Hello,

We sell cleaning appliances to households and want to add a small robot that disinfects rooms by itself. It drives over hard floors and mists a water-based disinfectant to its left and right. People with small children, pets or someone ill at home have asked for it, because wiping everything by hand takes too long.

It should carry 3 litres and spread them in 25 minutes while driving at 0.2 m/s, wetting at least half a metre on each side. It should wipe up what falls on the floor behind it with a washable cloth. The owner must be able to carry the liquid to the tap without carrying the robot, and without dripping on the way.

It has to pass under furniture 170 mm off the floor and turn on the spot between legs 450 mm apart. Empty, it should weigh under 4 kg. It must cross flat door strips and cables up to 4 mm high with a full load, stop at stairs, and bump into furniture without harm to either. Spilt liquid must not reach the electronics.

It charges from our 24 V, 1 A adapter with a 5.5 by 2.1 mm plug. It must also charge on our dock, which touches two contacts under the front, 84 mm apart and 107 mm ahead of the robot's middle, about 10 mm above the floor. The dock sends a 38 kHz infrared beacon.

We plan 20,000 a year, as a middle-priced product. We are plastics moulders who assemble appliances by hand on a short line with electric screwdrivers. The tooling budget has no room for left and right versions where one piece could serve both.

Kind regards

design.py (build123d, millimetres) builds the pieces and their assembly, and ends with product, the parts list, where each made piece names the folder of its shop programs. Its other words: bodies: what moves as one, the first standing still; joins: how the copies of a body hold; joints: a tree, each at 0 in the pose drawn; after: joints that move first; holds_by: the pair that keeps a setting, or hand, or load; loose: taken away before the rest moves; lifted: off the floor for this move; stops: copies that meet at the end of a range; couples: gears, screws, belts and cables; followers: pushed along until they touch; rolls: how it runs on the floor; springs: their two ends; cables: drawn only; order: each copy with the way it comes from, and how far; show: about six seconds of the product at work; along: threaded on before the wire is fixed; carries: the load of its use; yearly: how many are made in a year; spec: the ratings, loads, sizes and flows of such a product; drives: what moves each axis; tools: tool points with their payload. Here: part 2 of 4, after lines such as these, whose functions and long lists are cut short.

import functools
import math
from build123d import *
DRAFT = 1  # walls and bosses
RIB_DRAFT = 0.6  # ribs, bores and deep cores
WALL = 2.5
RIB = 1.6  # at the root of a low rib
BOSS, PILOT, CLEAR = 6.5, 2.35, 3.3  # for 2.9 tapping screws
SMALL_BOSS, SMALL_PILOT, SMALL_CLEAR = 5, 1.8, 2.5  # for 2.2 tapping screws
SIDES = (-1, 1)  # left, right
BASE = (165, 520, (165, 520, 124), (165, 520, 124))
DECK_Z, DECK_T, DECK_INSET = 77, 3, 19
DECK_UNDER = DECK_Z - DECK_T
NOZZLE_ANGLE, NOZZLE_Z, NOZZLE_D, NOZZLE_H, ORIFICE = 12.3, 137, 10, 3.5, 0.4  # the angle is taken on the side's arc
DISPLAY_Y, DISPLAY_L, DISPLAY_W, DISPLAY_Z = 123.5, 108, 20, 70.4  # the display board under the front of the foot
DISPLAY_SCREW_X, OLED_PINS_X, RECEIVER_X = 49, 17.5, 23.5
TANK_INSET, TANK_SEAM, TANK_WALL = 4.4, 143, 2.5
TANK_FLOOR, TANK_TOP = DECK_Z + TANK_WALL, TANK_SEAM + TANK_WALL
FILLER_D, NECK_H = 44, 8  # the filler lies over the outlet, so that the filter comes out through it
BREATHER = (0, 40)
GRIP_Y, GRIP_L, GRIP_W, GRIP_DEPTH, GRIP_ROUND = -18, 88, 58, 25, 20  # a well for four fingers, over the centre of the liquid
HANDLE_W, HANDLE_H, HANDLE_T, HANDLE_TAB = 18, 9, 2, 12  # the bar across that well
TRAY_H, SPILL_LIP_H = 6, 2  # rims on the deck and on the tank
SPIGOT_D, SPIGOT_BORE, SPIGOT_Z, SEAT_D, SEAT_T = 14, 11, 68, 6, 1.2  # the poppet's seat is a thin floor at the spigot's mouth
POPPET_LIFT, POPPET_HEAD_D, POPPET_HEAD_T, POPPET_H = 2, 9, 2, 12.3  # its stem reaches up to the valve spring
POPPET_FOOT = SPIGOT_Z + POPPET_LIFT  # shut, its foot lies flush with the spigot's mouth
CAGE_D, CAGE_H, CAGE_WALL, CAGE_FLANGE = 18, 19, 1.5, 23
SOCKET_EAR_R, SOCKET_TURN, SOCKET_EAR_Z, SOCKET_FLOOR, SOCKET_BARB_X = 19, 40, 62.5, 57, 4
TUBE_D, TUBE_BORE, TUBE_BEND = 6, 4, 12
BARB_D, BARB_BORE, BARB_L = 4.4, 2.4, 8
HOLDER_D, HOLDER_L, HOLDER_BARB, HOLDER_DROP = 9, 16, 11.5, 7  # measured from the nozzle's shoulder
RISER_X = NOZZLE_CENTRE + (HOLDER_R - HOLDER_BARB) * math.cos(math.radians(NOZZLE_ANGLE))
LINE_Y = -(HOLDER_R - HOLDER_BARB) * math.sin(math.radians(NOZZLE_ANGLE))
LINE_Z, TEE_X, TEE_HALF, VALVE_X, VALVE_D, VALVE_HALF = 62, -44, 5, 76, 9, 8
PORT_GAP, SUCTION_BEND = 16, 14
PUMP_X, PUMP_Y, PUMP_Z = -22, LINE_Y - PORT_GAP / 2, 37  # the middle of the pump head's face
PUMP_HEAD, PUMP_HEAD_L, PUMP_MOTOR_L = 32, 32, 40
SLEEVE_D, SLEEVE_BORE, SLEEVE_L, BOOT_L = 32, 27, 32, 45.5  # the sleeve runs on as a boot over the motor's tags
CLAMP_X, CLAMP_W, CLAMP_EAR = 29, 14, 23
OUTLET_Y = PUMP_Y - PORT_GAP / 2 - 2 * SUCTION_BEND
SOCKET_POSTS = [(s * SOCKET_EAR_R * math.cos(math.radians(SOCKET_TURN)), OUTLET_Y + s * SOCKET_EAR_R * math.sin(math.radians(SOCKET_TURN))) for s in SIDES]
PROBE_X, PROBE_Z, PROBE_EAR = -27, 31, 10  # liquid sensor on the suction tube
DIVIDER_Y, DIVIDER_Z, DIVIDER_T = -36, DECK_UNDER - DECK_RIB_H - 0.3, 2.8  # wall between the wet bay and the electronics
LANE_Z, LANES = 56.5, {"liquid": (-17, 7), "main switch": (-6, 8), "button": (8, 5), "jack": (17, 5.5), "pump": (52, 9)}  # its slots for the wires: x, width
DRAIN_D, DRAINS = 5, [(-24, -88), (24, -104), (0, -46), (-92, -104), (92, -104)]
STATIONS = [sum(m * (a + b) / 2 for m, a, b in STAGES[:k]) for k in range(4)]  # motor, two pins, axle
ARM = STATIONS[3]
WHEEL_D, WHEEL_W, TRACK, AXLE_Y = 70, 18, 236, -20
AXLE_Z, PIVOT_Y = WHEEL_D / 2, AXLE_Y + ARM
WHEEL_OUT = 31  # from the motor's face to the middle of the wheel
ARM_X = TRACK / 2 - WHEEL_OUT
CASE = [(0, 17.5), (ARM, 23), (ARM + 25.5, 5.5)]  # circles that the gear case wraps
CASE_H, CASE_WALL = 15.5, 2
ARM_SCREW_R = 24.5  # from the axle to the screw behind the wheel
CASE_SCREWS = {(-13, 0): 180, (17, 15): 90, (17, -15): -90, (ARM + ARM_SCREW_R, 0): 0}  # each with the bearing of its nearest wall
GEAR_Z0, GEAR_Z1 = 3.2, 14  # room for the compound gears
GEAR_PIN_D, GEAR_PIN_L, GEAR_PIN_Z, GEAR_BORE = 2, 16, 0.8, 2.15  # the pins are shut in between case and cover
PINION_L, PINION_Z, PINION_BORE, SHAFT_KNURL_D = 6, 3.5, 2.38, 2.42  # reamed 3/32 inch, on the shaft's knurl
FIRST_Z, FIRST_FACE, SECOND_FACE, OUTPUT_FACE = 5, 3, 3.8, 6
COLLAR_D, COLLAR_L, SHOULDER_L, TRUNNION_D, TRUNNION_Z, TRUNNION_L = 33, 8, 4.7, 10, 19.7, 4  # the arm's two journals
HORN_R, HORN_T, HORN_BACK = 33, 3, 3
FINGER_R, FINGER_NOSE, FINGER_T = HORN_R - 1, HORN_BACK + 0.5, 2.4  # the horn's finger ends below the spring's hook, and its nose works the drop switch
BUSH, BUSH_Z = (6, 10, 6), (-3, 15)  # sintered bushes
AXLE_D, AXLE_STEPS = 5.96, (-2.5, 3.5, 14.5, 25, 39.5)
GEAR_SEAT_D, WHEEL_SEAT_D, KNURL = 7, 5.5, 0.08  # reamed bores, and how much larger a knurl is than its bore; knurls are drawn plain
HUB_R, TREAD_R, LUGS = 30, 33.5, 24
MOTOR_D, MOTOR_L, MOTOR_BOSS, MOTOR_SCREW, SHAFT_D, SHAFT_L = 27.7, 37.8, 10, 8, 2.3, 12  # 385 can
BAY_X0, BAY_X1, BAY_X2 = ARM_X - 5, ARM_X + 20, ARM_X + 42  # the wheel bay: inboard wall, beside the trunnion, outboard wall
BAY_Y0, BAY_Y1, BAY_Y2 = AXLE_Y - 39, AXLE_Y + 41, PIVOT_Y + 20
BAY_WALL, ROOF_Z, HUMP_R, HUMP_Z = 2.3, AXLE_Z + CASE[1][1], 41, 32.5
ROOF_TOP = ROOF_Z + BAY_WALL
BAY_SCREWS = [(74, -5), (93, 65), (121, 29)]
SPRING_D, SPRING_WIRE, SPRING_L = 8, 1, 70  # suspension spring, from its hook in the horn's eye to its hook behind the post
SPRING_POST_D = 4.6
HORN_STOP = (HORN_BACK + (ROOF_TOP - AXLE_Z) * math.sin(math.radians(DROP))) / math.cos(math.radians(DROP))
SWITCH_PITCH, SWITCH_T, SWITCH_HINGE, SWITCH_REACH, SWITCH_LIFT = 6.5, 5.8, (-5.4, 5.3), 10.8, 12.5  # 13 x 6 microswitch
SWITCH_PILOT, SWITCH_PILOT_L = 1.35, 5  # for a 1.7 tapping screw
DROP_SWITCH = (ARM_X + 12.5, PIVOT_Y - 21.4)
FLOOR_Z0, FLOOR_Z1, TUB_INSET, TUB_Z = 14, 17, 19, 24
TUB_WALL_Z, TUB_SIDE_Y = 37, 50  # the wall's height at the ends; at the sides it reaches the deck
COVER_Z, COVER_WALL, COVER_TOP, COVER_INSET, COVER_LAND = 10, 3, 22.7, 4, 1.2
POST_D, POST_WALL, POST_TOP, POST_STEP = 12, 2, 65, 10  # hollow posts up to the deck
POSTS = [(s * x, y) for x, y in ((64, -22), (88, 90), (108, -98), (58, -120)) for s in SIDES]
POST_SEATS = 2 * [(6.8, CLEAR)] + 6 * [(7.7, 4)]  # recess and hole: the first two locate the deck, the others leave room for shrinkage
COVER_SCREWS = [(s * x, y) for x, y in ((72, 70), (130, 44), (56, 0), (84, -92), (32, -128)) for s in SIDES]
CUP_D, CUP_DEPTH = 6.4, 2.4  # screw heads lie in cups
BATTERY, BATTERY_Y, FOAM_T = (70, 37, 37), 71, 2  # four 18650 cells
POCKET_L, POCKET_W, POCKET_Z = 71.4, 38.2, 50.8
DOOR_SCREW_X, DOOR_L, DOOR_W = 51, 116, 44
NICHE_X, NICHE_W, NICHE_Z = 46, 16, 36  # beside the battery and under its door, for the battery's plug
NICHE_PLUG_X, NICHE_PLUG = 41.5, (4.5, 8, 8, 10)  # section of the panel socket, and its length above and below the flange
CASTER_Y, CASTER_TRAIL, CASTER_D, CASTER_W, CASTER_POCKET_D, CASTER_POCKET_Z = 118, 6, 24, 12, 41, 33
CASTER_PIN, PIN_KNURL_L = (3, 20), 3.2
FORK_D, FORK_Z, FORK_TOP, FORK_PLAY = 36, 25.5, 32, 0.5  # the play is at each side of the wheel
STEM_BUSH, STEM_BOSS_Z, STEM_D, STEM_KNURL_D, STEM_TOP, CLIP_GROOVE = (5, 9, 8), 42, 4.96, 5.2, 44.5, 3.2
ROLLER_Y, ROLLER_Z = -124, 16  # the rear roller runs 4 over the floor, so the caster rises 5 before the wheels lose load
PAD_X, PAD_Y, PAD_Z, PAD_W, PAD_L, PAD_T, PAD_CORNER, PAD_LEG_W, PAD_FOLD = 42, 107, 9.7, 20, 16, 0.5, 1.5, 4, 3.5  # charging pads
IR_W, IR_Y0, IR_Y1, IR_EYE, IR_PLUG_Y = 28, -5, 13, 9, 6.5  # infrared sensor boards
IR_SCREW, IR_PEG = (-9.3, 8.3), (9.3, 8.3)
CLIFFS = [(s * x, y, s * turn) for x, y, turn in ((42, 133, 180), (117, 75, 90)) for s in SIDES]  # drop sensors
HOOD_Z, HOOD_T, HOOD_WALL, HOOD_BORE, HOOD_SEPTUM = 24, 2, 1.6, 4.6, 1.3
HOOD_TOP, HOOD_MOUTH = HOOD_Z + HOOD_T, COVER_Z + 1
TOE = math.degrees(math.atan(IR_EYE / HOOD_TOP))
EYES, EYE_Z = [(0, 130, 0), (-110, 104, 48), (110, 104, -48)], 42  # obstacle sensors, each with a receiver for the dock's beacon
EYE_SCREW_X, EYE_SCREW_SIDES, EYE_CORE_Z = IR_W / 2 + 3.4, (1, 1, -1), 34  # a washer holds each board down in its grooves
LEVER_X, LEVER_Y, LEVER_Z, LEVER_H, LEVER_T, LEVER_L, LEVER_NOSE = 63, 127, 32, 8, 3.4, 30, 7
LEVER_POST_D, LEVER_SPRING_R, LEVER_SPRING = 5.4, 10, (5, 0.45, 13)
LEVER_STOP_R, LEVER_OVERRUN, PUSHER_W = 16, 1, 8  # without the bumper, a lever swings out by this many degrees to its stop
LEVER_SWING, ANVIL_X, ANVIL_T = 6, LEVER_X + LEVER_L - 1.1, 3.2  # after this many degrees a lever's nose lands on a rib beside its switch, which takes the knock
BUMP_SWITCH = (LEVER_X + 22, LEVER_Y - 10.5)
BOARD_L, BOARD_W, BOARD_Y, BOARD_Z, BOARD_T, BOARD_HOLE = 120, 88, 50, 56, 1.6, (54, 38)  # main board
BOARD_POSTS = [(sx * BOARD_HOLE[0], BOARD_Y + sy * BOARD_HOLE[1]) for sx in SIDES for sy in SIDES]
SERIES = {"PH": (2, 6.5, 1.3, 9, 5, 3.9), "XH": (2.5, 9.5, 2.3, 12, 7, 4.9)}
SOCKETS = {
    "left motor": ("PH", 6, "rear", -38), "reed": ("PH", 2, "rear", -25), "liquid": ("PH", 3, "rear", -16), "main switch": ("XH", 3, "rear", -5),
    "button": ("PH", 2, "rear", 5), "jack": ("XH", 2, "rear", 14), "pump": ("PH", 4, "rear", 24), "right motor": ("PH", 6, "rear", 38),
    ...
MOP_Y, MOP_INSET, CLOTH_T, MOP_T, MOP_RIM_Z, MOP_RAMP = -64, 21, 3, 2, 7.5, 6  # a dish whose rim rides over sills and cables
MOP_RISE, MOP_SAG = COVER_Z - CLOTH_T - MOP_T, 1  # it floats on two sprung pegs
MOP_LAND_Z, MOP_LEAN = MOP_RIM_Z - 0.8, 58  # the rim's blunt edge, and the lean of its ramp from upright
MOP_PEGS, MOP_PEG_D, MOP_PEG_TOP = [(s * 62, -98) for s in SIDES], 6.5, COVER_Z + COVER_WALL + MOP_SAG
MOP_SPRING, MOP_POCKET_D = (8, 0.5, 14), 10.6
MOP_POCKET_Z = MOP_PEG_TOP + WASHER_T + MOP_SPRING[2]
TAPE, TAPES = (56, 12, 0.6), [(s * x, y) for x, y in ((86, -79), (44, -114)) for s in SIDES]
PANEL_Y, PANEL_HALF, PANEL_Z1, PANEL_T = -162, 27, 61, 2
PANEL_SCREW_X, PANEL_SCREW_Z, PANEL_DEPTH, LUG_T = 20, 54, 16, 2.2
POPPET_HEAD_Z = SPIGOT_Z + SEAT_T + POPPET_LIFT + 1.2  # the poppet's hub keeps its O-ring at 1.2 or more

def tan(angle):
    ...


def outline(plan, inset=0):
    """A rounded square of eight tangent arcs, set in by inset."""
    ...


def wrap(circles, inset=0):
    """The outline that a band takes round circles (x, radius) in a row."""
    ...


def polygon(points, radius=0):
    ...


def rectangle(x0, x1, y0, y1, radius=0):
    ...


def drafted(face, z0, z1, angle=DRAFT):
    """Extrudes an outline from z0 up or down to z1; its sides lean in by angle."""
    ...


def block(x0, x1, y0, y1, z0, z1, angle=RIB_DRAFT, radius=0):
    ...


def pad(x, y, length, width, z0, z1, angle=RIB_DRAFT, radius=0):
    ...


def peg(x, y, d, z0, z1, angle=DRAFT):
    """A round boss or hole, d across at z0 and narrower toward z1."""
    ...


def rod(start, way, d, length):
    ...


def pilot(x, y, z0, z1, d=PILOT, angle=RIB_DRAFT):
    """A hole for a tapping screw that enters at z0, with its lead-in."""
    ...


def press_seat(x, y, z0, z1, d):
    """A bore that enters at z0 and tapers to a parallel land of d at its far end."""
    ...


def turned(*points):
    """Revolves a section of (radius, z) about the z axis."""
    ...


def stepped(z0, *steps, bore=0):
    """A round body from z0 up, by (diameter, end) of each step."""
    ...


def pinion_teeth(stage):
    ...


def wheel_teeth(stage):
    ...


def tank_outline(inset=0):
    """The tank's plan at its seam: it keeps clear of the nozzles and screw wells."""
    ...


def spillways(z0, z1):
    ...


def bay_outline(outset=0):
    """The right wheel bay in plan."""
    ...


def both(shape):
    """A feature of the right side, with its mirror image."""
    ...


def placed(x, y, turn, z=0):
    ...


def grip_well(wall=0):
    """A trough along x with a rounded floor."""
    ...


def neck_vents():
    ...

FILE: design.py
def make_tank_top():
    lip_z = TANK_TOP + SPILL_LIP_H
    with BuildPart() as top:
        add(drafted(tank_outline(), TANK_SEAM, TANK_TOP, 0))
        add((drafted(tank_outline(0.3), TANK_TOP, lip_z) - drafted(tank_outline(0.3 + RIB), lip_z, TANK_TOP)).cut(*spillways(lip_z, TANK_TOP)))
        add(drafted(tank_outline(TANK_WALL + 0.15), TANK_SEAM, TANK_SEAM - 2.5) - drafted(tank_outline(TANK_WALL + 1.6), TANK_SEAM - 2.5, TANK_SEAM))  # finds the tub for welding
        add([peg(0, OUTLET_Y, FILLER_D + 4.2, TANK_SEAM, TANK_TOP - NECK_H), grip_well(2.2)])
        add([pad(0, GRIP_Y + s * HANDLE_W / 2, 250, RIB, TANK_SEAM, TANK_SEAM - 7) for s in SIDES])  # carry the handle's pull to the sides
        add([grip_well(), peg(0, OUTLET_Y, FILLER_D + 0.1, TANK_TOP, TANK_TOP - NECK_H, RIB_DRAFT), *neck_vents(), peg(*BREATHER, 5, TANK_TOP, TANK_SEAM, 0)], mode=Mode.SUBTRACT)
    return top.part


def handle_trough(wall=0):
    trough = pad(0, 0, GRIP_L - 0.4 - 2 * wall, HANDLE_W - 0.4 - 2 * wall, HANDLE_T, HANDLE_T - HANDLE_H + wall, DRAFT)
    return trough.fillet(6 - wall, trough.faces().sort_by(Axis.Z)[0].edges().filter_by(Axis.X))


def make_tank_handle():
    """A bar that is round below, where the fingers bear; its tabs are welded on the tank's top, at z = 0."""
    with BuildPart() as handle:
        add([pad(0, 0, GRIP_L + 2 * HANDLE_TAB, HANDLE_W, 0, HANDLE_T, DRAFT, 3), handle_trough()])
        add(handle_trough(HANDLE_T), mode=Mode.SUBTRACT)
    return handle.part


def make_filler_cap():
    r = FILLER_D / 2
    with BuildPart() as cap:
        add(turned((0, 2), (r + 3, 2), (r + 3, 0), (r + 0.55, 0), (r + 0.5, -5), (r - 0.8, -7), (r - 2.4, -7), (r - 2.6, 0), (0, 0)))
        add(block(-7, 7, -r - 14, -r, 0, 2, 0, 4))  # pull tab
    return cap.part


def strainer_slots():
    """Coarse windows, behind the mesh of the filter that is pushed over the cage."""
    return [Rot(0, 0, a) * block(CAGE_D / 2 - 3, CAGE_D / 2 + 1, -0.7, 0.7, -0.5, 7, 3) for a in range(0, 360, 30)]


def make_strainer():
    r = CAGE_D / 2
    with BuildPart() as cage:
        add(turned((r - CAGE_WALL, -0.5), (CAGE_FLANGE / 2, -0.5), (CAGE_FLANGE / 2, 0.8), (r, 0.8), (r - 0.6, CAGE_H), (0, CAGE_H), (0, CAGE_H - CAGE_WALL), (r - CAGE_WALL - 0.6, CAGE_H - CAGE_WALL)))
        add(peg(0, 0, 3.4, CAGE_H - CAGE_WALL, CAGE_H - CAGE_WALL - 2.5, 3))  # centres the spring
        add(strainer_slots(), mode=Mode.SUBTRACT)
    return cage.part


def make_poppet():
    """Its head stands on z = 0, inside the spigot."""
    foot = POPPET_FOOT - POPPET_HEAD_Z
    with BuildPart() as poppet:
        add(peg(0, 0, POPPET_HEAD_D, 0, POPPET_HEAD_T, 0))
        add(peg(0, 0, 5.6, POPPET_HEAD_T, POPPET_H, RIB_DRAFT))  # the valve spring stands on this stem
        add([Rot(0, 0, a) * pad(0, 0, SPIGOT_BORE - 0.6, 1.2, POPPET_HEAD_T, POPPET_HEAD_T + 5) for a in (0, 90)])  # fins guide it in the spigot's bore
        add(peg(0, 0, 3.4, POPPET_H, POPPET_H + 2.5, 3))
        add(peg(0, 0, SEAT_D + 0.3, 0, -1.2, 0))  # carries the O-ring, stretched by 5 %
        add(peg(0, 0, SEAT_D - 0.3, -1.2, foot, 15))  # this plug fills the mouth
    return poppet.part


def make_tank_socket():
    r, ear_z, top = SPIGOT_D / 2, SOCKET_EAR_Z, DECK_UNDER - 0.2
    tail = Vector(SOCKET_BARB_X, 0).rotate(Axis.Z, -SOCKET_TURN)
    with BuildPart() as socket:
        with BuildSketch(Plane.XY.offset(ear_z)):
            SlotCenterToCenter(2 * SOCKET_EAR_R, 10)
            with Locations(*[(s * SOCKET_EAR_R, 0) for s in SIDES]):
                Circle(CLEAR / 2, mode=Mode.SUBTRACT)
        extrude(amount=WALL)
        add(turned((0, SOCKET_FLOOR), (r + 2.3, SOCKET_FLOOR), (r + 2.5, ear_z), (r + 3.4, ear_z), (r + 3.2, top), (0, top)))
        add(turned((0, SOCKET_FLOOR + 2), (r + 0.1, SOCKET_FLOOR + 2), (r + 0.3, DECK_UNDER - 2.6), (r + 1.6, DECK_UNDER - 2.6), (r + 1.6, DECK_UNDER), (0, DECK_UNDER)), mode=Mode.SUBTRACT)  # O-ring 13.5 x 2, squeezed 20 %; the deck shuts its groove
        add(peg(0, 0, 3.4, SOCKET_FLOOR + 2, POPPET_FOOT))  # opens the poppet
        add(peg(tail.X, tail.Y, BARB_D + 0.1, SOCKET_FLOOR, SOCKET_FLOOR - BARB_L))
        add(peg(tail.X, tail.Y, BARB_BORE + 0.2, SOCKET_FLOOR - BARB_L, SOCKET_FLOOR + 3, RIB_DRAFT), mode=Mode.SUBTRACT)
    return socket.part


def make_pump_sleeve():
    """Closed over the motor's end; the two wires leave upward through tight holes."""
    tags_z = PUMP_X + PUMP_HEAD_L + PUMP_MOTOR_L + 3 - CLAMP_X + SLEEVE_L / 2
    with BuildPart() as sleeve:
        add(stepped(0, (SLEEVE_D, BOOT_L)))
        add([peg(0, 0, SLEEVE_BORE, 0, BOOT_L - 2, 0)] + [rod((0, -9 * s, tags_z + s), (-1, 0, 0), 1.5, SLEEVE_D) for s in SIDES], mode=Mode.SUBTRACT)
    return sleeve.part


def make_pump_clamp():
    """Its ears stand on z = 0, level with the pump's axis."""
    r = SLEEVE_D / 2 - 0.3
    with BuildPart() as clamp:
        with BuildSketch(Plane.YZ):
            Circle(r + 2.2)
            Rectangle(2 * CLAMP_EAR + 10, 2 * WALL)
            Circle(r, mode=Mode.SUBTRACT)
        extrude(amount=CLAMP_W, both=True)
        add(pad(0, 0, CLAMP_W, 2 * CLAMP_EAR + 9, 0, SLEEVE_D, DRAFT, 3), mode=Mode.INTERSECT)
        add([peg(0, s * CLAMP_EAR, CLEAR, 0, WALL, 0) for s in SIDES], mode=Mode.SUBTRACT)
    return clamp.part


# ---------------------------------------------------------------- wheel drive
# The arm's pieces share one frame: z along the motor's shaft and outboard, x toward the axle; y is up in the left arm.


def make_gear_case_left():
    floor, collar_bore, r = CASE_WALL, MOTOR_D + 0.8, SMALL_BOSS / 2
    bosses = [placed(*at, turn) * block(-r, 12, -r, r, floor, CASE_H, RIB_DRAFT, r - 0.3) for at, turn in CASE_SCREWS.items()] + [block(CASE[2][0], 100, -10, 10, floor, CASE_H)]
    ramp, front = [(HORN_BACK, FINGER_R - 3), (FINGER_NOSE, FINGER_R - 1.5)], HORN_BACK - FINGER_T
    with BuildPart() as case:
        add(drafted(wrap(CASE), 0, CASE_H, RIB_DRAFT))
        with BuildSketch() as horn:
            Polygon((-11, 13), (HORN_BACK, 13), *ramp, (FINGER_NOSE, HORN_R + 3.5), (-5, HORN_R + 3.5), align=None)
            fillet(horn.vertices().group_by(Axis.Y)[-1], 1.5)
            with Locations((-1, HORN_R)):
                Circle(1.5, mode=Mode.SUBTRACT)  # eye for the spring
        extrude(amount=HORN_T)
        add(drafted(polygon([(front, 16), (HORN_BACK, 16), *ramp, (FINGER_NOSE, FINGER_R), (front, FINGER_R)]), HORN_T, CASE_H - 1, RIB_DRAFT))  # meets the lower stop and the drop switch
        add(drafted(wrap(CASE, CASE_WALL), CASE_H, floor, RIB_DRAFT).cut(*bosses), mode=Mode.SUBTRACT)
        add([peg(0, 0, 2 * CASE[0][1], 0, -SHOULDER_L), peg(0, 0, COLLAR_D, -SHOULDER_L, -COLLAR_L, RIB_DRAFT), peg(ARM, 0, BUSH[1] + 4, 0, BUSH_Z[0] - 1.5)])
        add(peg(0, 0, collar_bore, -COLLAR_L, 0), mode=Mode.SUBTRACT)
        add([peg(STATIONS[1], 0, 5, floor, FIRST_Z - 0.2), peg(STATIONS[2], 0, 5.5, floor, GEAR_Z0 - 0.2), peg(ARM, 0, BUSH[1] + 4, floor, BUSH_Z[0] + BUSH[2])])
        add([pilot(x, y, CASE_H, floor + 1, SMALL_PILOT) for x, y in CASE_SCREWS], mode=Mode.SUBTRACT)
        add([peg(x, 0, GEAR_PIN_D - 0.02, FIRST_Z, GEAR_PIN_Z, 0) for x in STATIONS[1:3]] + [press_seat(ARM, 0, BUSH_Z[0] + BUSH[2], BUSH_Z[0], BUSH[1] - 0.06)], mode=Mode.SUBTRACT)
        add([peg(0, 0, MOTOR_BOSS + 0.1, 0, floor, 0)] + [peg(0, s * MOTOR_SCREW, 2.8, 0, floor, 0) for s in SIDES], mode=Mode.SUBTRACT)
    return case.part


def make_gear_case_right():
    with BuildPart() as case:
        add(mirror(make_gear_case_left(), Plane.XZ, mode=Mode.PRIVATE))
    return case.part


def make_gear_cover():
    outside, bush_top = CASE_H + CASE_WALL, BUSH_Z[1] + BUSH[2]
    with BuildPart() as cover:
        with BuildSketch(Plane.XY.offset(CASE_H)):
            add(wrap(CASE, CASE_WALL + 0.1))
            add(wrap(CASE, CASE_WALL + 1.2), mode=Mode.SUBTRACT)
            with Locations(*CASE_SCREWS):
                Circle(SMALL_BOSS + 1.5, mode=Mode.SUBTRACT)
        extrude(amount=-1.2)  # lip inside the case
        add(drafted(wrap(CASE, 0.15), CASE_H, outside, 0))
        add([peg(x, 0, 5, CASE_H, GEAR_Z1 + 0.2) for x in STATIONS[1:3]] + [peg(ARM, 0, BUSH[1] + 4, CASE_H, BUSH_Z[1])])
        add([peg(0, 0, TRUNNION_D + 3, outside, TRUNNION_Z), peg(0, 0, TRUNNION_D, TRUNNION_Z, TRUNNION_Z + TRUNNION_L, RIB_DRAFT), peg(ARM, 0, BUSH[1] + 4.2, outside, bush_top + 1.5)])
        add(peg(0, 0, TRUNNION_D - 4, TRUNNION_Z + TRUNNION_L, outside), mode=Mode.SUBTRACT)
        add([peg(x, 0, GEAR_PIN_D + 0.05, GEAR_Z1, GEAR_PIN_Z + GEAR_PIN_L + 0.05, 0) for x in STATIONS[1:3]], mode=Mode.SUBTRACT)
        add([press_seat(ARM, 0, BUSH_Z[1], bush_top, BUSH[1] - 0.06), peg(ARM, 0, BUSH[0] + 0.8, bush_top, bush_top + 2, 0)], mode=Mode.SUBTRACT)
        add([peg(x, y, SMALL_CLEAR, CASE_H, outside, 0) for x, y in CASE_SCREWS], mode=Mode.SUBTRACT)
    return cover.part


def make_motor_pinion():
    with BuildPart() as pinion:
        extrude(pinion_teeth(0), PINION_L)
        add(peg(0, 0, PINION_BORE, 0, PINION_L, 0), mode=Mode.SUBTRACT)
    return pinion.part


def make_first_gear():
    with BuildPart() as gear:
        extrude(Pos(Z=FIRST_Z) * wheel_teeth(0), FIRST_FACE)
        extrude(Pos(Z=FIRST_Z + FIRST_FACE) * pinion_teeth(1), GEAR_Z1 - FIRST_Z - FIRST_FACE)
        add(stepped(FIRST_Z, (17, FIRST_Z + 1), bore=6), mode=Mode.SUBTRACT)
        add(peg(0, 0, GEAR_BORE, FIRST_Z, GEAR_Z1, 0), mode=Mode.SUBTRACT)
    return gear.part


def make_second_gear():
    with BuildPart() as gear:
        extrude(Pos(Z=GEAR_Z0) * pinion_teeth(2), GEAR_Z1 - GEAR_Z0 - SECOND_FACE)
        extrude(Pos(Z=GEAR_Z1 - SECOND_FACE) * wheel_teeth(1), SECOND_FACE)
        add(stepped(GEAR_Z1 - 1.7, (24, GEAR_Z1), bore=6), mode=Mode.SUBTRACT)
        add(peg(0, 0, GEAR_BORE, GEAR_Z0, GEAR_Z1, 0), mode=Mode.SUBTRACT)
    return gear.part


def axle_bore(z0, z1, d, reamed):
    """Enters at z0. As moulded it has draft and is smaller."""
    return pilot(0, 0, z0, z1, d, 0) if reamed else pilot(0, 0, z0, z1, d - 0.3)


def make_output_gear(reamed=True):
    z0, hub_d = GEAR_Z0 + 0.6, 11.5
    with BuildPart() as gear:
        extrude(Pos(Z=z0) * wheel_teeth(2), OUTPUT_FACE)
        add([stepped(z, (31, z + 1.8), bore=hub_d) for z in (z0, z0 + OUTPUT_FACE - 1.8)], mode=Mode.SUBTRACT)
        add([peg(0, 0, hub_d, z0 + OUTPUT_FACE, BUSH_Z[1] - 0.15), peg(0, 0, hub_d, z0, BUSH_Z[0] + BUSH[2] + 0.15)])
        add(axle_bore(BUSH_Z[1] - 0.15, 0, GEAR_SEAT_D, reamed), mode=Mode.SUBTRACT)
    return gear.part


def axle_section():
    """(radius, z) from the inboard end: journal, knurled seat of the gear, journal, knurled seat of the wheel."""
    z0, z1, z2, z3, z4 = AXLE_STEPS
    r, seat, end = AXLE_D / 2, (GEAR_SEAT_D + KNURL) / 2, (WHEEL_SEAT_D + KNURL) / 2
    return [(0, z0), (r - 0.4, z0), (r, z0 + 0.4), (r, z1), (seat, z1 + 0.5), (seat, z2 - 0.5), (r, z2), (r, z3 - 0.4), (end, z3), (end, z4 - 0.5), (end - 0.4, z4), (0, z4)]


def make_axle():
    with BuildPart() as axle:
        add(turned(*axle_section()))
    return axle.part


def make_wheel_hub(reamed=True):
    """z = 0 is the middle of the tread."""
    half, boss_z = WHEEL_W / 2, AXLE_STEPS[3] - WHEEL_OUT
    with BuildPart() as hub:
        add(turned((HUB_R - 2, -half), (HUB_R - 0.2, -half), (HUB_R, -1), (HUB_R + 1, -1), (HUB_R + 1, 1), (HUB_R, 1), (HUB_R - 0.2, half), (0, half), (0, half - 2), (HUB_R - 2.3, half - 2)))
        add(peg(0, 0, 10.5, half - 2, boss_z))
        add([Rot(0, 0, a) * pad(0, 0, 2 * HUB_R - 3, RIB, half - 2, boss_z + 2) for a in (0, 60, 120)])
        add([Rot(0, 0, a) * peg(ARM_SCREW_R, 0, 5, half, half - 2, 0) for a in (30, 150, 270)], mode=Mode.SUBTRACT)  # a driver reaches the gear cover's screw behind the wheel
        add(axle_bore(boss_z, half, WHEEL_SEAT_D, reamed), mode=Mode.SUBTRACT)
    return hub.part


def make_tyre():
    half, pitch = WHEEL_W / 2, 360 / LUGS
    with BuildPart() as tyre:
        add(turned((HUB_R - 0.2, -half), (TREAD_R, -half), (TREAD_R, half), (HUB_R - 0.2, half), (HUB_R, 1), (HUB_R + 1, 1), (HUB_R + 1, -1), (HUB_R, -1)))
        for s in SIDES:  # two staggered rows of lugs
            with BuildSketch():
                Circle(WHEEL_D / 2)
                with PolarLocations(WHEEL_D / 2, LUGS, start_angle=pitch * (2 + s) / 4):
                    Rectangle(4, 3, mode=Mode.SUBTRACT)
                Circle(TREAD_R - 0.2, mode=Mode.SUBTRACT)
            extrude(amount=s * half)
    return tyre.part


def housing_body(wall):
    """The right wheel housing as a solid: a low roof over the arm and a hump over the wheel."""
    z0 = AXLE_Z - (wall == 0)
    hump = rod((0, AXLE_Y, HUMP_Z), (1, 0, 0), 2 * (HUMP_R - BAY_WALL + wall + 0.1), 200)
    low = drafted(bay_outline(wall), z0, ROOF_Z + wall, RIB_DRAFT) & (hump + block(0, 200, AXLE_Y, 100, 0, ROOF_TOP + 1, 0))
    return low + (block(BAY_X1 - wall, BAY_X2 + wall, BAY_Y0 - wall, BAY_Y1 + wall, z0, DECK_Z, RIB_DRAFT, 1.5 + wall) & hump)


def pivot_bores():
    return [rod((BAY_X0 - 4, PIVOT_Y, AXLE_Z), (1, 0, 0), COLLAR_D + 0.3, 6), rod((BAY_X1 - 2, PIVOT_Y, AXLE_Z), (1, 0, 0), TRUNNION_D + 0.3, 6)]

def switch_pin(x, y, z):
    """A microswitch sits on one pin, and is screwed down by its other hole."""
    return peg(x - SWITCH_PITCH / 2, y, 1.95, z, z + SWITCH_T - 2, RIB_DRAFT)


def switch_pilot(x, y, z):
    return pilot(x + SWITCH_PITCH / 2, y, z, z - SWITCH_PILOT_L, SWITCH_PILOT)


def make_wheel_housing_right():
    spring_x, post_y = ARM_X + HORN_T / 2, PIVOT_Y - SPRING_L + (SPRING_WIRE + SPRING_POST_D) / 2
    (x0, y0), (x1, y1), (x2, y2) = BAY_SCREWS
    with BuildPart() as housing:
        add(housing_body(BAY_WALL))
        add([block(*corners, AXLE_Z, AXLE_Z + WALL, 0, 2) for corners in ((x0 - 4.5, BAY_X0 + 2, y0 - 5, y0 + 5), (x1 - 5, x1 + 5, BAY_Y2 - 2, y1 + 4.5), (x2 - 5, x2 + 5, BAY_Y1 - 2, y2 + 4.5))])
        add([housing_body(0), *pivot_bores()], mode=Mode.SUBTRACT)
        add([peg(x, y, CLEAR, AXLE_Z, AXLE_Z + WALL, 0) for x, y in BAY_SCREWS], mode=Mode.SUBTRACT)
        add(block(ARM_X - 0.8, ARM_X + CASE_H, PIVOT_Y - HORN_STOP, PIVOT_Y + 10, ROOF_Z - 1, ROOF_TOP + 1, 0), mode=Mode.SUBTRACT)  # the horn's slot; its rear end stops the drop
        add([peg(spring_x, post_y, SPRING_POST_D, ROOF_TOP - 0.5, DECK_UNDER - 0.5), pad(spring_x, post_y - 3, RIB, 10, ROOF_TOP - 0.5, AXLE_Z + HORN_R - 1)])  # the spring's eye lies round this post
        add([switch_pin(*DROP_SWITCH, ROOF_TOP), peg(DROP_SWITCH[0] + SWITCH_PITCH / 2, DROP_SWITCH[1], 4, ROOF_Z, ROOF_TOP - SWITCH_PILOT_L)])
        add(switch_pilot(*DROP_SWITCH, ROOF_TOP), mode=Mode.SUBTRACT)
    return housing.part


def make_wheel_housing_left():
    with BuildPart() as housing:
        add(mirror(make_wheel_housing_right(), Plane.YZ, mode=Mode.PRIVATE))
    return housing.part


# ---------------------------------------------------------------- chassis


def post_hollow(x, y, top):
    return peg(x, y, POST_D - 2 * POST_WALL, FLOOR_Z0, top)


def battery_pocket(wall=0):
    return pad(0, BATTERY_Y, POCKET_L + 2 * wall, POCKET_W + 2 * wall, FLOOR_Z0, POCKET_Z + wall, RIB_DRAFT, 1 + wall)


def plug_niche(wall=0):
    return block(POCKET_L / 2 - 2, NICHE_X + wall, BATTERY_Y - NICHE_W / 2 - wall, BATTERY_Y + NICHE_W / 2 + wall, FLOOR_Z0, NICHE_Z + wall)


def stepped_posts():
    """(x, y, top) of the hollow posts that end in a screw boss: for the main board and the tank's socket."""
    return [(x, y, BOARD_Z) for x, y in BOARD_POSTS] + [(x, y, SOCKET_EAR_Z) for x, y in SOCKET_POSTS]


def eye_screws():
    return [tuple((placed(*eye) * Pos(s * EYE_SCREW_X, -BOARD_T / 2, EYE_Z + IR_Y1)).position) for eye, s in zip(EYES, EYE_SCREW_SIDES)]


def eye_cores():
    return [peg(x, y, 4, FLOOR_Z0, EYE_CORE_Z) for x, y, _ in eye_screws()[1:]]


def caster_pocket(wall=0):
    return peg(0, CASTER_Y, CASTER_POCKET_D + 2 * wall, FLOOR_Z0, CASTER_POCKET_Z + wall)


def roller_opening(z0, z1):
    return pad(0, ROLLER_Y, CASTER_W + 1.2, CASTER_D + 3, z0, z1, 0, 1)


def roller_groove():
    """Open downward; the bottom cover shuts it."""
    d, length = CASTER_PIN[0] + 0.1, CASTER_PIN[1] + 0.4
    return rod((-length / 2, ROLLER_Y, ROLLER_Z), (1, 0, 0), d, length) + pad(0, ROLLER_Y, length, d, ROLLER_Z, FLOOR_Z0, 0)


def mop_pockets(wall=0):
    return [peg(x, y, MOP_POCKET_D + 2 * wall, FLOOR_Z0, MOP_POCKET_Z + wall) for x, y in MOP_PEGS]


def divider():
    """Up to the deck between the wheel housings, with a slot for each loom; low dams outside the wheel bays."""
    wall = pad(0, DIVIDER_Y, 2 * (BAY_X0 - BAY_WALL - 0.4), DIVIDER_T, FLOOR_Z1, DIVIDER_Z) + pad(0, DIVIDER_Y, 2 * BAY_X0, DIVIDER_T - 0.4, FLOOR_Z1, AXLE_Z - 1)
    dams = [block(s * BAY_X2, s * (BASE[0] - TUB_INSET - 2), DIVIDER_Y - 1.1, DIVIDER_Y + 1.1, FLOOR_Z1, AXLE_Z - 1) for s in SIDES]
    return [wall.cut(*[pad(x, DIVIDER_Y, width + 0.5, 10, DIVIDER_Z, LANE_Z - 3, DRAFT) for x, width in LANES.values()]), *dams]


def lever_anvil():
    """The right lever's inner stop: a rib from the switch's plinth to the tub's wall, with its face at the lever's slant."""
    x0, x1, rear = ANVIL_X, ANVIL_X + ANVIL_T, BUMP_SWITCH[1] - 1.9
    face = lambda x: LEVER_Y - LEVER_T / 2 - (x - LEVER_X) * tan(LEVER_SWING) + (LEVER_Z - FLOOR_Z1) * tan(RIB_DRAFT)
    rib = drafted(polygon([(x0, rear), (x1, rear), (x1, face(x1)), (x0, face(x0))]), FLOOR_Z1, LEVER_Z + LEVER_H / 2, RIB_DRAFT)
    return rib + block(x0, x1, rear, LEVER_Y, FLOOR_Z1, TUB_Z)


def cliff_screws():
    return [tuple((placed(*cliff) * Pos(*IR_SCREW)).position)[:2] for cliff in CLIFFS]


def make_chassis():
    floor, rib_z, panel_back = FLOOR_Z1, TUB_Z - 2, PANEL_Y + PANEL_DEPTH + 0.2
    spring_d, _, spring_l = LEVER_SPRING
    seat_x, seat_y, switch_z = LEVER_X + LEVER_SPRING_R, LEVER_Y - LEVER_T / 2 - spring_l, LEVER_Z - SWITCH_T / 2
    screwed = [(x, y, AXLE_Z) for s in SIDES for x, y in [(s * x, y) for x, y in BAY_SCREWS]] + [(x, y, HOOD_Z) for x, y in cliff_screws()]
    screwed += [(CLAMP_X, PUMP_Y + s * CLAMP_EAR, PUMP_Z) for s in SIDES] + [(PROBE_X, OUTLET_Y - PROBE_EAR, PROBE_Z)]
    from_below = COVER_SCREWS + [(s * DOOR_SCREW_X, BATTERY_Y) for s in SIDES]
    with BuildPart() as chassis:
        add(drafted(outline(BASE, TUB_INSET), FLOOR_Z0, DECK_UNDER, RIB_DRAFT))
        add(drafted(outline(BASE, TUB_INSET + WALL), DECK_UNDER, floor, RIB_DRAFT), mode=Mode.SUBTRACT)
        add([block(-200, 200, s * TUB_SIDE_Y, s * 200, DECK_UNDER, TUB_WALL_Z, 10) for s in SIDES], mode=Mode.SUBTRACT)
        add([block(-PANEL_HALF - 2, PANEL_HALF + 2, -200, -100, TUB_WALL_Z, TUB_Z), *both(block(LEVER_X + 4, 200, EYES[1][1] - 22, 200, TUB_WALL_Z, TUB_Z))], mode=Mode.SUBTRACT)
        # walls, pockets and ribs
        add(both(block(PANEL_HALF - 3, PANEL_HALF + 3, panel_back, panel_back + 3.4, FLOOR_Z0, TUB_WALL_Z)))  # back the rear panel's ribs
        add([battery_pocket(WALL), plug_niche(WALL), caster_pocket(WALL), peg(0, CASTER_Y, STEM_BUSH[1] + 4.6, CASTER_POCKET_Z, STEM_BOSS_Z), *both(drafted(bay_outline(BAY_WALL + 0.25), floor, AXLE_Z, RIB_DRAFT))])
        add([*divider(), *mop_pockets(2), pad(0, ROLLER_Y, CASTER_PIN[1] + 5, CASTER_PIN[0] + 5, floor, ROLLER_Z + 4)] + [peg(x, y, DRAIN_D + 3, FLOOR_Z0, COVER_Z + 1) for x, y in DRAINS])
        add([pad(0, y, 2 * BAY_X0, 2, floor, rib_z) for y in (-11, 20)] + [block(x - 1, x + 1, DIVIDER_Y, BATTERY_Y - POCKET_W / 2, floor, rib_z) for x in (-24, 24)])
        add([peg(x, y, POST_D + 0.1, floor, POST_TOP) for x, y in POSTS] + [peg(x, y, POST_D, floor, z - POST_STEP) for x, y, z in stepped_posts()])
        add([peg(x, y, BOSS, z - POST_STEP, z) for x, y, z in stepped_posts()] + [peg(x, y, BOSS + 0.2, floor, z, RIB_DRAFT) for x, y, z in screwed] + [peg(x, y, BOSS, floor, TUB_Z) for x, y in from_below])
        # pump saddles, forks for the anti-drip valves
        add([pad(CLAMP_X + s * 11, PUMP_Y, 2.2, SLEEVE_D + 6, floor, PUMP_Z - 3) - rod((0, PUMP_Y, PUMP_Z), (1, 0, 0), SLEEVE_D - 0.4, 100) for s in SIDES])
        add(both((pad(VALVE_X - 3, LINE_Y, 2.8, VALVE_D + 6, floor, LINE_Z + 1) + pad(VALVE_X - 3, LINE_Y, 9, 2.6, floor, LINE_Z - 12)) - rod((60, LINE_Y, LINE_Z), (1, 0, 0), VALVE_D + 0.1, 30) - pad(VALVE_X, LINE_Y, 20, VALVE_D + 0.1, LINE_Z, LINE_Z + 2, 0)))
        # bumper levers: outer stop, post, spring seat, plinth for the switch, inner stop
        stop_x, stop_y = LEVER_X + LEVER_STOP_R, LEVER_Y + LEVER_T / 2 + LEVER_STOP_R * tan(LEVER_OVERRUN) - (LEVER_Z - floor) * tan(RIB_DRAFT)
        add(both(block(stop_x - 5, stop_x, stop_y, stop_y + 3.2, floor, LEVER_Z + LEVER_H / 2)))
        add(both(peg(LEVER_X, LEVER_Y, 8, floor, LEVER_Z - LEVER_H / 2 - 0.05) + peg(LEVER_X, LEVER_Y, LEVER_POST_D, floor, LEVER_Z + LEVER_H / 2 + 0.2, 0)))
        seat = block(seat_x - 4.6, seat_x + 4.6, seat_y - 1.8, seat_y + 1.8, floor, LEVER_Z + 4)
        add(both(seat - rod((seat_x, seat_y, LEVER_Z), (0, 1, 0), spring_d + 0.3, 5) - block(seat_x - spring_d / 2 - 0.15, seat_x + spring_d / 2 + 0.15, seat_y, seat_y + 5, LEVER_Z, LEVER_Z + 5, 0)))
        plinth = block(BUMP_SWITCH[0] - SWITCH_PITCH / 2 - 2.2, ANVIL_X + 1, BUMP_SWITCH[1] - 1.9, BUMP_SWITCH[1] + 1.9, floor, switch_z)
        add(both(plinth + switch_pin(*BUMP_SWITCH, switch_z) + lever_anvil() - switch_pilot(*BUMP_SWITCH, switch_z)))
        # grooved posts for the obstacle sensors
        groove = pad(0, -BOARD_T / 2, IR_W + 0.6, BOARD_T + 0.55, EYE_Z + IR_Y1, EYE_Z + IR_Y0)
        for eye, s in zip(EYES, EYE_SCREW_SIDES):
            posts = both(pad(IR_W / 2 + 0.6, -BOARD_T / 2, 4.4, 5.4, floor, EYE_Z + IR_Y1 - 4, 0.55)) + [peg(s * EYE_SCREW_X, -BOARD_T / 2, BOSS + 0.6, floor, EYE_Z + IR_Y1, RIB_DRAFT)]
            add([placed(*eye) * (post - groove) for post in posts])
        # plinths for the charging pads
        add([pad(s * PAD_X, PAD_Y + e * (PAD_L / 2 - 2), PAD_W - 4, 2, FLOOR_Z0, PAD_Z + PAD_T) for s in SIDES for e in (-1, 0, 1)])
        # hollows and holes
        add([battery_pocket(), plug_niche(), caster_pocket(), *eye_cores(), *mop_pockets(), *both(drafted(bay_outline(), AXLE_Z, FLOOR_Z0, RIB_DRAFT))] + [post_hollow(x, y, POST_TOP - 3.2) for x, y in POSTS] + [post_hollow(x, y, z - POST_STEP - WALL) for x, y, z in stepped_posts()], mode=Mode.SUBTRACT)
        add([b for bore in pivot_bores() for b in both(bore)] + [roller_opening(FLOOR_Z0, ROLLER_Z + 5), pad(NICHE_PLUG_X, BATTERY_Y, NICHE_PLUG[0] + 0.2, NICHE_PLUG[1] + 0.2, NICHE_Z, NICHE_Z + WALL, 0)], mode=Mode.SUBTRACT)
        holes = [peg(x, y, seat, POST_TOP, POST_TOP - 1, 0) + peg(x, y, seat + 1, POST_TOP, POST_TOP - 0.6, 45) + peg(x, y, hole, POST_TOP, POST_TOP - 4, 0) for (x, y), (seat, hole) in zip(POSTS, POST_SEATS)]
        holes += [pilot(x, y, z, EYE_CORE_Z + WALL) for x, y, z in eye_screws()]
        holes += [pilot(x, y, z, z - POST_STEP - 3) for x, y, z in stepped_posts()] + [pilot(x, y, z, floor) for x, y, z in screwed] + [pilot(x, y, FLOOR_Z0, TUB_Z) for x, y in from_below]
        holes += both(pilot(LEVER_X, LEVER_Y, LEVER_Z + LEVER_H / 2 + 0.2, floor)) + [peg(x, y, DRAIN_D, floor, COVER_Z + 1) for x, y in DRAINS]
        holes += [placed(*cliff) * hood_funnel(floor, FLOOR_Z0, HOOD_WALL + 0.15) for cliff in CLIFFS]
        holes += [pad(s * PAD_X + e * (PAD_W - PAD_T) / 2, PAD_Y, 1.4, PAD_LEG_W + 0.2, floor, FLOOR_Z0, 0) for s in SIDES for e in SIDES]
        holes += [Pos(0, CASTER_Y) * stepped(CASTER_POCKET_Z, (STEM_BUSH[1] - 0.06, FORK_TOP + STEM_BUSH[2]), (STEM_BUSH[0] + 0.4, STEM_BOSS_Z)), roller_groove()]
        add(holes, mode=Mode.SUBTRACT)
    return chassis.part


def dish(depth=0):
    """The bottom cover's outside, or a surface that lies depth further in."""
    inset, land_z = COVER_INSET + depth * math.sqrt(2), COVER_TOP - COVER_LAND
    return drafted(outline(BASE, inset), land_z, COVER_Z + depth, 45) + drafted(outline(BASE, inset), land_z, COVER_TOP + depth, 0)


def screw_cups(places):
    return [peg(x, y, CUP_D + 3.6, COVER_Z + WALL, FLOOR_Z0) for x, y in places]


def screw_seats(places):
    return [Pos(x, y) * stepped(COVER_Z, (CUP_D, COVER_Z + CUP_DEPTH), (CLEAR, FLOOR_Z0)) for x, y in places]


def mop_groove():
    """Room in the cover for the rim of the mop as it rises."""
    top = MOP_RIM_Z + MOP_RISE + 0.1
    return drafted(mop_outline(-0.7), COVER_Z, top, 2) - drafted(mop_outline(MOP_RAMP + 0.7), COVER_Z, top, 0)


def make_bottom_cover():
    with BuildPart() as cover:
        add(dish())
        add(dish(COVER_WALL), mode=Mode.SUBTRACT)
        add(screw_cups(COVER_SCREWS) + [pad(0, ROLLER_Y, CASTER_PIN[1], CASTER_PIN[0] - 0.2, COVER_Z + COVER_WALL, ROLLER_Z - CASTER_PIN[0] / 2 - 0.05, 0)])  # the strip keeps the roller's pin in its groove
        add(drafted(mop_outline(-2), COVER_Z + COVER_WALL, FLOOR_Z0, 30) - drafted(mop_outline(MOP_RAMP + 2.5), FLOOR_Z0, COVER_Z + COVER_WALL, 30))
        add(mop_groove(), mode=Mode.SUBTRACT)
        add(screw_seats(COVER_SCREWS) + [roller_opening(COVER_Z, ROLLER_Z)], mode=Mode.SUBTRACT)
        with BuildSketch(Plane.XY.offset(COVER_Z)):
            add([bay_outline(0.5), mirror(bay_outline(0.5), Plane.YZ, mode=Mode.PRIVATE)])
            with Locations((0, CASTER_Y)):
                Circle(CASTER_POCKET_D / 2 + 0.3)
            with Locations((0, BATTERY_Y)):
                RectangleRounded(DOOR_L + 0.4, DOOR_W + 0.4, 5.2)
            with Locations(*[(s * PAD_X, PAD_Y) for s in SIDES]):
                RectangleRounded(PAD_W + 1, PAD_L + 1, 1)
            with Locations(*[placed(*cliff) for cliff in CLIFFS]):
                RectangleRounded(2 * hood_reach(COVER_Z + COVER_WALL) + 2 * HOOD_WALL + 1.2, HOOD_BORE + 2 * HOOD_WALL + 1, 1)
            with Locations(*DRAINS):  # the chassis' spouts pass here
                Circle(DRAIN_D / 2 + 1.9)
            with Locations(*MOP_PEGS):
                Circle(MOP_PEG_D / 2 + 0.25)
        extrude(amount=COVER_WALL, dir=(0, 0, 1), mode=Mode.SUBTRACT)
    return cover.part


def make_battery_door():
    places = [(s * DOOR_SCREW_X, 0) for s in SIDES]
    with BuildPart() as door:
        with BuildSketch(Plane.XY.offset(COVER_Z)):
            RectangleRounded(DOOR_L, DOOR_W, 5)
        extrude(amount=WALL)
        add(screw_cups(places))
        add(pad(0, 0, DOOR_L - 0.2, DOOR_W - 0.2, COVER_Z + WALL, FLOOR_Z0, 0, 4.9) - pad(0, 0, DOOR_L - 3, DOOR_W - 3, COVER_Z + WALL, FLOOR_Z0, 0, 3.5))  # this rim shuts on the chassis, against splashes
        add(screw_seats(places), mode=Mode.SUBTRACT)
    return door.part


def mop_outline(inset=0):
    with BuildSketch() as plan:
        add(outline(BASE, MOP_INSET + inset))
        add(rectangle(-200, 200, MOP_Y - inset, 200), mode=Mode.SUBTRACT)
        fillet(plan.vertices().group_by(Axis.Y)[-1], 14 - inset)
    return plan.face()


def mop_hollow():
    return drafted(mop_outline(2), MOP_RIM_Z, CLOTH_T + MOP_T, MOP_LEAN)


def make_mop_plate():
    top = CLOTH_T + MOP_T
    with BuildPart() as plate:
        add([drafted(mop_outline(), MOP_LAND_Z, CLOTH_T, MOP_LEAN), drafted(mop_outline(), MOP_LAND_Z, MOP_RIM_Z)])
        add(mop_hollow(), mode=Mode.SUBTRACT)
        add([peg(x, y, MOP_PEG_D, top, MOP_PEG_TOP, RIB_DRAFT) for x, y in MOP_PEGS])
        add([pilot(x, y, MOP_PEG_TOP, top - 0.5) for x, y in MOP_PEGS], mode=Mode.SUBTRACT)
        add([pad(x, y, TAPE[0] + 0.4, TAPE[1] + 0.4, CLOTH_T, CLOTH_T + TAPE[2], 0, 0.5) for x, y in TAPES], mode=Mode.SUBTRACT)
        add([roller_opening(CLOTH_T, MOP_RIM_Z)] + [peg(x, y, CUP_D, CLOTH_T, MOP_RIM_Z, 0) for x, y in DRAINS + COVER_SCREWS if y < MOP_Y], mode=Mode.SUBTRACT)  # for drains, and for the driver
    return plate.part


def make_mop_cloth():
    with BuildPart() as cloth:
        with BuildSketch() as plan:
            add(mop_outline(MOP_RAMP))
            with Locations((0, ROLLER_Y - CASTER_D / 2)):
                RectangleRounded(CASTER_W + 6, 2 * CASTER_D, 3, mode=Mode.SUBTRACT)
            fillet(plan.vertices().group_by(Axis.Y)[0], 3)
        extrude(amount=CLOTH_T, dir=(0, 0, 1))
    return cloth.part


def make_battery_pad():
    with BuildPart() as foam:
        with BuildSketch():
            RectangleRounded(BATTERY[0] - 10, BATTERY[1] - 7, 3)
        extrude(amount=FOAM_T)
    return foam.part


def make_charging_pad(folded=True):
    """Its contact face lies on z = 0. Two tabs pass the chassis floor and are folded over; one takes the wire."""
    x, low, high, r = (PAD_W - PAD_T) / 2, PAD_T / 2, FLOOR_Z1 - PAD_Z + PAD_T / 2, 1.5 * PAD_T
    tab = [(x, high), (x + PAD_FOLD, high)] if folded else [(x, high + PAD_FOLD - r * (2 - math.pi / 2))]
    with BuildPart() as plate:
        with BuildSketch(Plane.XZ):
            with BuildLine():
                FilletPolyline(*[(-a, b) for a, b in tab[::-1]], (-x, low), (x, low), *tab, radius=r)
            trace(line_width=PAD_T)
        extrude(amount=PAD_LEG_W / 2, both=True)
        with BuildSketch():
            RectangleRounded(PAD_W - 6 * PAD_T, PAD_L, PAD_CORNER)
        extrude(amount=PAD_T)
    return plate.part


def make_caster_fork():
    """Stands on the floor's z; the swivel axis is z."""
    inner, outer, low = CASTER_W / 2 + FORK_PLAY, CASTER_PIN[1] / 2 - 0.5, CASTER_D / 2 - 4
    with BuildPart() as fork:
        with BuildSketch(Plane.YZ) as side:
            Polygon((-CASTER_TRAIL - 5, low), (-CASTER_TRAIL + 4, low), (11, FORK_Z), (-14, FORK_Z), align=None)
            fillet(side.vertices().group_by(Axis.Y)[0], 3)
        extrude(amount=outer + 1, both=True)
        add(pad(0, 0, 2 * outer + 0.2, 60, FORK_Z, 0), mode=Mode.INTERSECT)
        add(pad(0, 0, 2 * inner + 0.25, 60, 0, FORK_Z), mode=Mode.SUBTRACT)
        add([peg(0, 0, FORK_D, FORK_Z, FORK_Z + WALL, 0), peg(0, 0, 10, FORK_Z + WALL, FORK_TOP)])
        add([press_seat(0, 0, FORK_TOP, FORK_Z, STEM_KNURL_D - 0.08), rod((-15, -CASTER_TRAIL, CASTER_D / 2), (1, 0, 0), CASTER_PIN[0], 30)], mode=Mode.SUBTRACT)
    return fork.part


def make_caster_wheel():
    r, half = CASTER_D / 2, CASTER_W / 2
    with BuildPart() as wheel:
        with BuildSketch(Plane.XZ):
            with BuildLine():
                ThreePointArc((r - 1, -half), (r, 0), (r - 1, half))
                Polyline((r - 1, half), (r - 2.8, half), (r - 3, 1.2), (3.7, 1.2), (3.5, half), (1.6, half), (1.6, -half), (3.5, -half), (3.7, -1.2), (r - 3, -1.2), (r - 2.8, -half), (r - 1, -half))
            make_face()
        revolve(axis=Axis.Z)
    return wheel.part


def pin_section():
    """(radius, z): plain for the wheel, and knurled at the end that goes in last."""
    r, knurl, length = CASTER_PIN[0] / 2, (CASTER_PIN[0] + KNURL) / 2, CASTER_PIN[1]
    return [(0, 0), (r - 0.3, 0), (r, 0.3), (r, length - PIN_KNURL_L - 0.2), (knurl, length - PIN_KNURL_L), (knurl, length - 0.3), (knurl - 0.3, length), (0, length)]


def make_caster_pin():
    with BuildPart() as pin:
        add(turned(*pin_section()))
    return pin.part


def stem_section(groove=True):
    r, knurl, clip_z = STEM_D / 2, STEM_KNURL_D / 2, STEM_BOSS_Z + 0.2
    slot = [(r, clip_z), (CLIP_GROOVE / 2, clip_z), (CLIP_GROOVE / 2, clip_z + 0.65), (r, clip_z + 0.65)] if groove else []  # E-clip DIN 6799 3.2
    return [(0, FORK_Z), (knurl - 0.4, FORK_Z), (knurl, FORK_Z + 0.4), (knurl, FORK_TOP - 0.4), (r, FORK_TOP - 0.2), *slot, (r, STEM_TOP - 0.4), (r - 0.4, STEM_TOP), (0, STEM_TOP)]


def make_caster_stem():
    with BuildPart() as stem:
        add(turned(*stem_section()))
    return stem.part


def make_bumper_lever():
    """Alike above and below z = 0, so the left one is the same piece turned over."""
    with BuildPart() as lever:
        with BuildSketch(mode=Mode.PRIVATE) as plan:
            Circle(LEVER_POST_D / 2 + 1.9)
            add([rectangle(0, LEVER_L + LEVER_T / 2, -LEVER_T / 2, LEVER_T / 2), rectangle(LEVER_L - LEVER_T / 2, LEVER_L + LEVER_T / 2, 0, LEVER_NOSE - LEVER_T / 2)])
            with Locations((LEVER_L, LEVER_NOSE - LEVER_T / 2)):
                Circle(LEVER_T / 2)
        add([drafted(plan.face(), 0, s * LEVER_H / 2) for s in SIDES])
        add(rod((LEVER_SPRING_R, 0, 0), (0, -1, 0), LEVER_SPRING[0] - 2 * LEVER_SPRING[1] - 0.7, LEVER_T / 2 + 2.5))  # centres the spring
        add(peg(0, 0, LEVER_POST_D + 0.3, -LEVER_H / 2, LEVER_H / 2, 0), mode=Mode.SUBTRACT)
    return lever.part


def hood_reach(z):
    """Half the length of a hood's room at height z: its end walls run beside the two leaning axes."""
    return z * tan(TOE) + HOOD_BORE / 2


def hood_funnel(z0, z1, wall=0):
    section = lambda z: Pos(Z=z) * rectangle(-hood_reach(z) - wall, hood_reach(z) + wall, *(s * (HOOD_BORE / 2 + wall - (HOOD_TOP - z) * tan(DRAFT)) for s in SIDES)).outer_wire()
    return Solid.make_loft([section(z0), section(z1)], ruled=True)


def hood_bores():
    return (hood_funnel(HOOD_TOP, HOOD_MOUTH) - pad(0, 0, HOOD_SEPTUM + 0.3, 20, HOOD_MOUTH, HOOD_TOP)).solids()


def make_sensor_hood():
    """A black V with a septum: it aims a drop sensor's lamp and eye at one spot of the floor, and keeps them apart."""
    with BuildPart() as hood:
        with BuildSketch(Plane.XY.offset(HOOD_Z)):
            RectangleRounded(IR_W - 1, HOOD_BORE + 2 * HOOD_WALL + 0.4, 1)
            for x, y in (IR_SCREW, IR_PEG):
                add(rectangle(x - 3.8, x + 3.8, 0, y + 3.8, 2))
            with Locations(IR_SCREW):
                Circle(CLEAR / 2, mode=Mode.SUBTRACT)
        extrude(amount=HOOD_T)
        add([hood_funnel(HOOD_Z, HOOD_MOUTH, HOOD_WALL), peg(*IR_PEG, 3, HOOD_TOP, HOOD_TOP + BOARD_T, 3)])
        add(hood_bores(), mode=Mode.SUBTRACT)
    return hood.part


# ---------------------------------------------------------------- circuit boards


def bare_board(x0, x1, y0, y1, holes, hole_d):
    with BuildPart() as board:
        with BuildSketch():
            add(rectangle(x0, x1, y0, y1))
            with Locations(*holes):
                Circle(hole_d / 2, mode=Mode.SUBTRACT)
        extrude(amount=BOARD_T)
    return board.part


def make_main_board():
    return bare_board(-BOARD_L / 2, BOARD_L / 2, -BOARD_W / 2, BOARD_W / 2, [(x, y - BOARD_Y) for x, y in BOARD_POSTS], 3.2)


def make_display_board():
    return bare_board(-DISPLAY_L / 2, DISPLAY_L / 2, -DISPLAY_W / 2, DISPLAY_W / 2, [(s * DISPLAY_SCREW_X, 0) for s in SIDES], 2.7)


def make_infrared_board():
    return bare_board(-IR_W / 2, IR_W / 2, IR_Y0, IR_Y1, [IR_SCREW, IR_PEG], 3.2)


def make_eye_board():
    with BuildPart() as board:
        add(block(-IR_W / 2, IR_W / 2, IR_Y0, IR_Y1, 0, BOARD_T, 0))
    return board.part


def socket_spot(name):
    """(x, y, turn) of a socket's row of pins on the main board; its mouth faces +y before the turn."""
    series, _, edge, along = SOCKETS[name]
    x, y = BOARD_L / 2 - SERIES[series][1], BOARD_W / 2 - SERIES[series][1]
    return {"front": (along, y, 0), "rear": (along, -y, 180), "left": (-x, along, 90), "right": (x, along, -90)}[edge]


# ---------------------------------------------------------------- springs and tubes

VALVE_SPRING = (5, 0.5, TANK_FLOOR + CAGE_H - CAGE_WALL - POPPET_HEAD_Z - POPPET_H)


def coil(outer, wire, length):
    with BuildPart() as spring:
        add(stepped(0, (outer, length), bore=outer - 2 * wire))
    return spring.part


def make_suspension_spring():
    return coil(SPRING_D, SPRING_WIRE, SPRING_L)


def make_lever_spring():
    return coil(*LEVER_SPRING)


def make_mop_spring():
    return coil(*MOP_SPRING)


def make_valve_spring():
    return coil(*VALVE_SPRING)


def tube(*corners, radius=TUBE_BEND):
    """6 x 4 hose along straight runs and bends."""
    with BuildPart() as hose:
        with BuildLine() as path:
            for a, b, turn in bends(corners, radius):
                Line(a, b) if turn is None else TangentArc(a, b, tangent=turn)
        with BuildSketch(Plane(corners[0], z_dir=Vector(corners[1]) - Vector(corners[0]))):
            Circle(TUBE_D / 2)
            Circle(TUBE_BORE / 2, mode=Mode.SUBTRACT)
        sweep(path=path.wire())
    return hose.part


def bends(corners, radius):
    """A path of corners as straight runs (a, b, None) and arcs (a, b, direction at a)."""
    points = [Vector(p) for p in corners]
    runs, here = [], points[0]
    for a, b, c in zip(points, points[1:], points[2:]):
        u, v = (b - a).normalized(), (c - b).normalized()
        lead = radius * tan(u.get_angle(v) / 2)
        runs += [(here, b - u * lead, None), (b - u * lead, b + v * lead, u)]
        here = b + v * lead
    return [run for run in runs + [(here, points[-1], None)] if (run[1] - run[0]).length > 0.01]


INLET_Y, TURN_X = PUMP_Y - PORT_GAP / 2, PUMP_X - BARB_L - SUCTION_BEND - 6
HOLDER_Z = NOZZLE_Z - HOLDER_DROP


def make_suction_tube():
    return tube((SOCKET_BARB_X, OUTLET_Y, SOCKET_FLOOR - 0.5), (SOCKET_BARB_X, OUTLET_Y, PUMP_Z), (TURN_X, OUTLET_Y, PUMP_Z), (TURN_X, INLET_Y, PUMP_Z), (PUMP_X - 0.5, INLET_Y, PUMP_Z))


def make_delivery_tube():
    return tube((PUMP_X - 0.5, LINE_Y, PUMP_Z), (TEE_X, LINE_Y, PUMP_Z), (TEE_X, LINE_Y, LINE_Z - TEE_HALF - 0.5))


def make_short_tube():
    return tube((0, 0, 0), (TEE_X - TEE_HALF + VALVE_X - VALVE_HALF - 1, 0, 0))


def make_long_tube():
    return tube((0, 0, 0), (VALVE_X - VALVE_HALF - TEE_X - TEE_HALF - 1, 0, 0))


def make_riser_tube():
    return tube((VALVE_X + VALVE_HALF + 0.5, 0, LINE_Z), (RISER_X, 0, LINE_Z), (RISER_X, 0, HOLDER_Z - 0.5))


# ---------------------------------------------------------------- bought parts, to their catalogue sizes


def pan_screw(d, length, head_d, head_h, pointed=True):
    tip = [(0.1 * d, -length), (d / 2, 0.8 * d - length)] if pointed else [(d / 2 - 0.3, -length), (d / 2, 0.3 - length)]
    with BuildPart() as screw:
        add(turned((0, -length), *tip, (d / 2, 0), (head_d / 2, 0), (head_d / 2, head_h), (0, head_h)))
        fillet(screw.edges().group_by(Axis.Z)[-1], 0.45 * head_h)
        add([Rot(0, 0, a) * pad(0, 0, 0.55 * head_d, 0.13 * head_d, head_h, 0.4 * head_h, 0) for a in (0, 90)], mode=Mode.SUBTRACT)
    return screw.part


def plain(z0, *steps, bore=0):
    with BuildPart() as part:
        add(stepped(z0, *steps, bore=bore))
    return part.part


def chamfered(outside, length, bore=0, edge=0.2):
    with BuildPart() as part:
        add(stepped(0, (outside, length), bore=bore))
        chamfer(part.edges().filter_by(GeomType.CIRCLE), edge)
    return part.part


def o_ring(bore, cord):
    with BuildPart() as ring:
        Torus((bore + cord) / 2, cord / 2)
    return ring.part


def make_e_clip():
    with BuildPart() as clip:
        with BuildSketch():
            Circle(3.5)
            Circle(CLIP_GROOVE / 2, mode=Mode.SUBTRACT)
            Polygon((0, -1.35), (1, -1.35), (4, -2.2), (4, 2.2), (1, 1.35), (0, 1.35), align=None, mode=Mode.SUBTRACT)
        extrude(amount=0.6)
    return clip.part
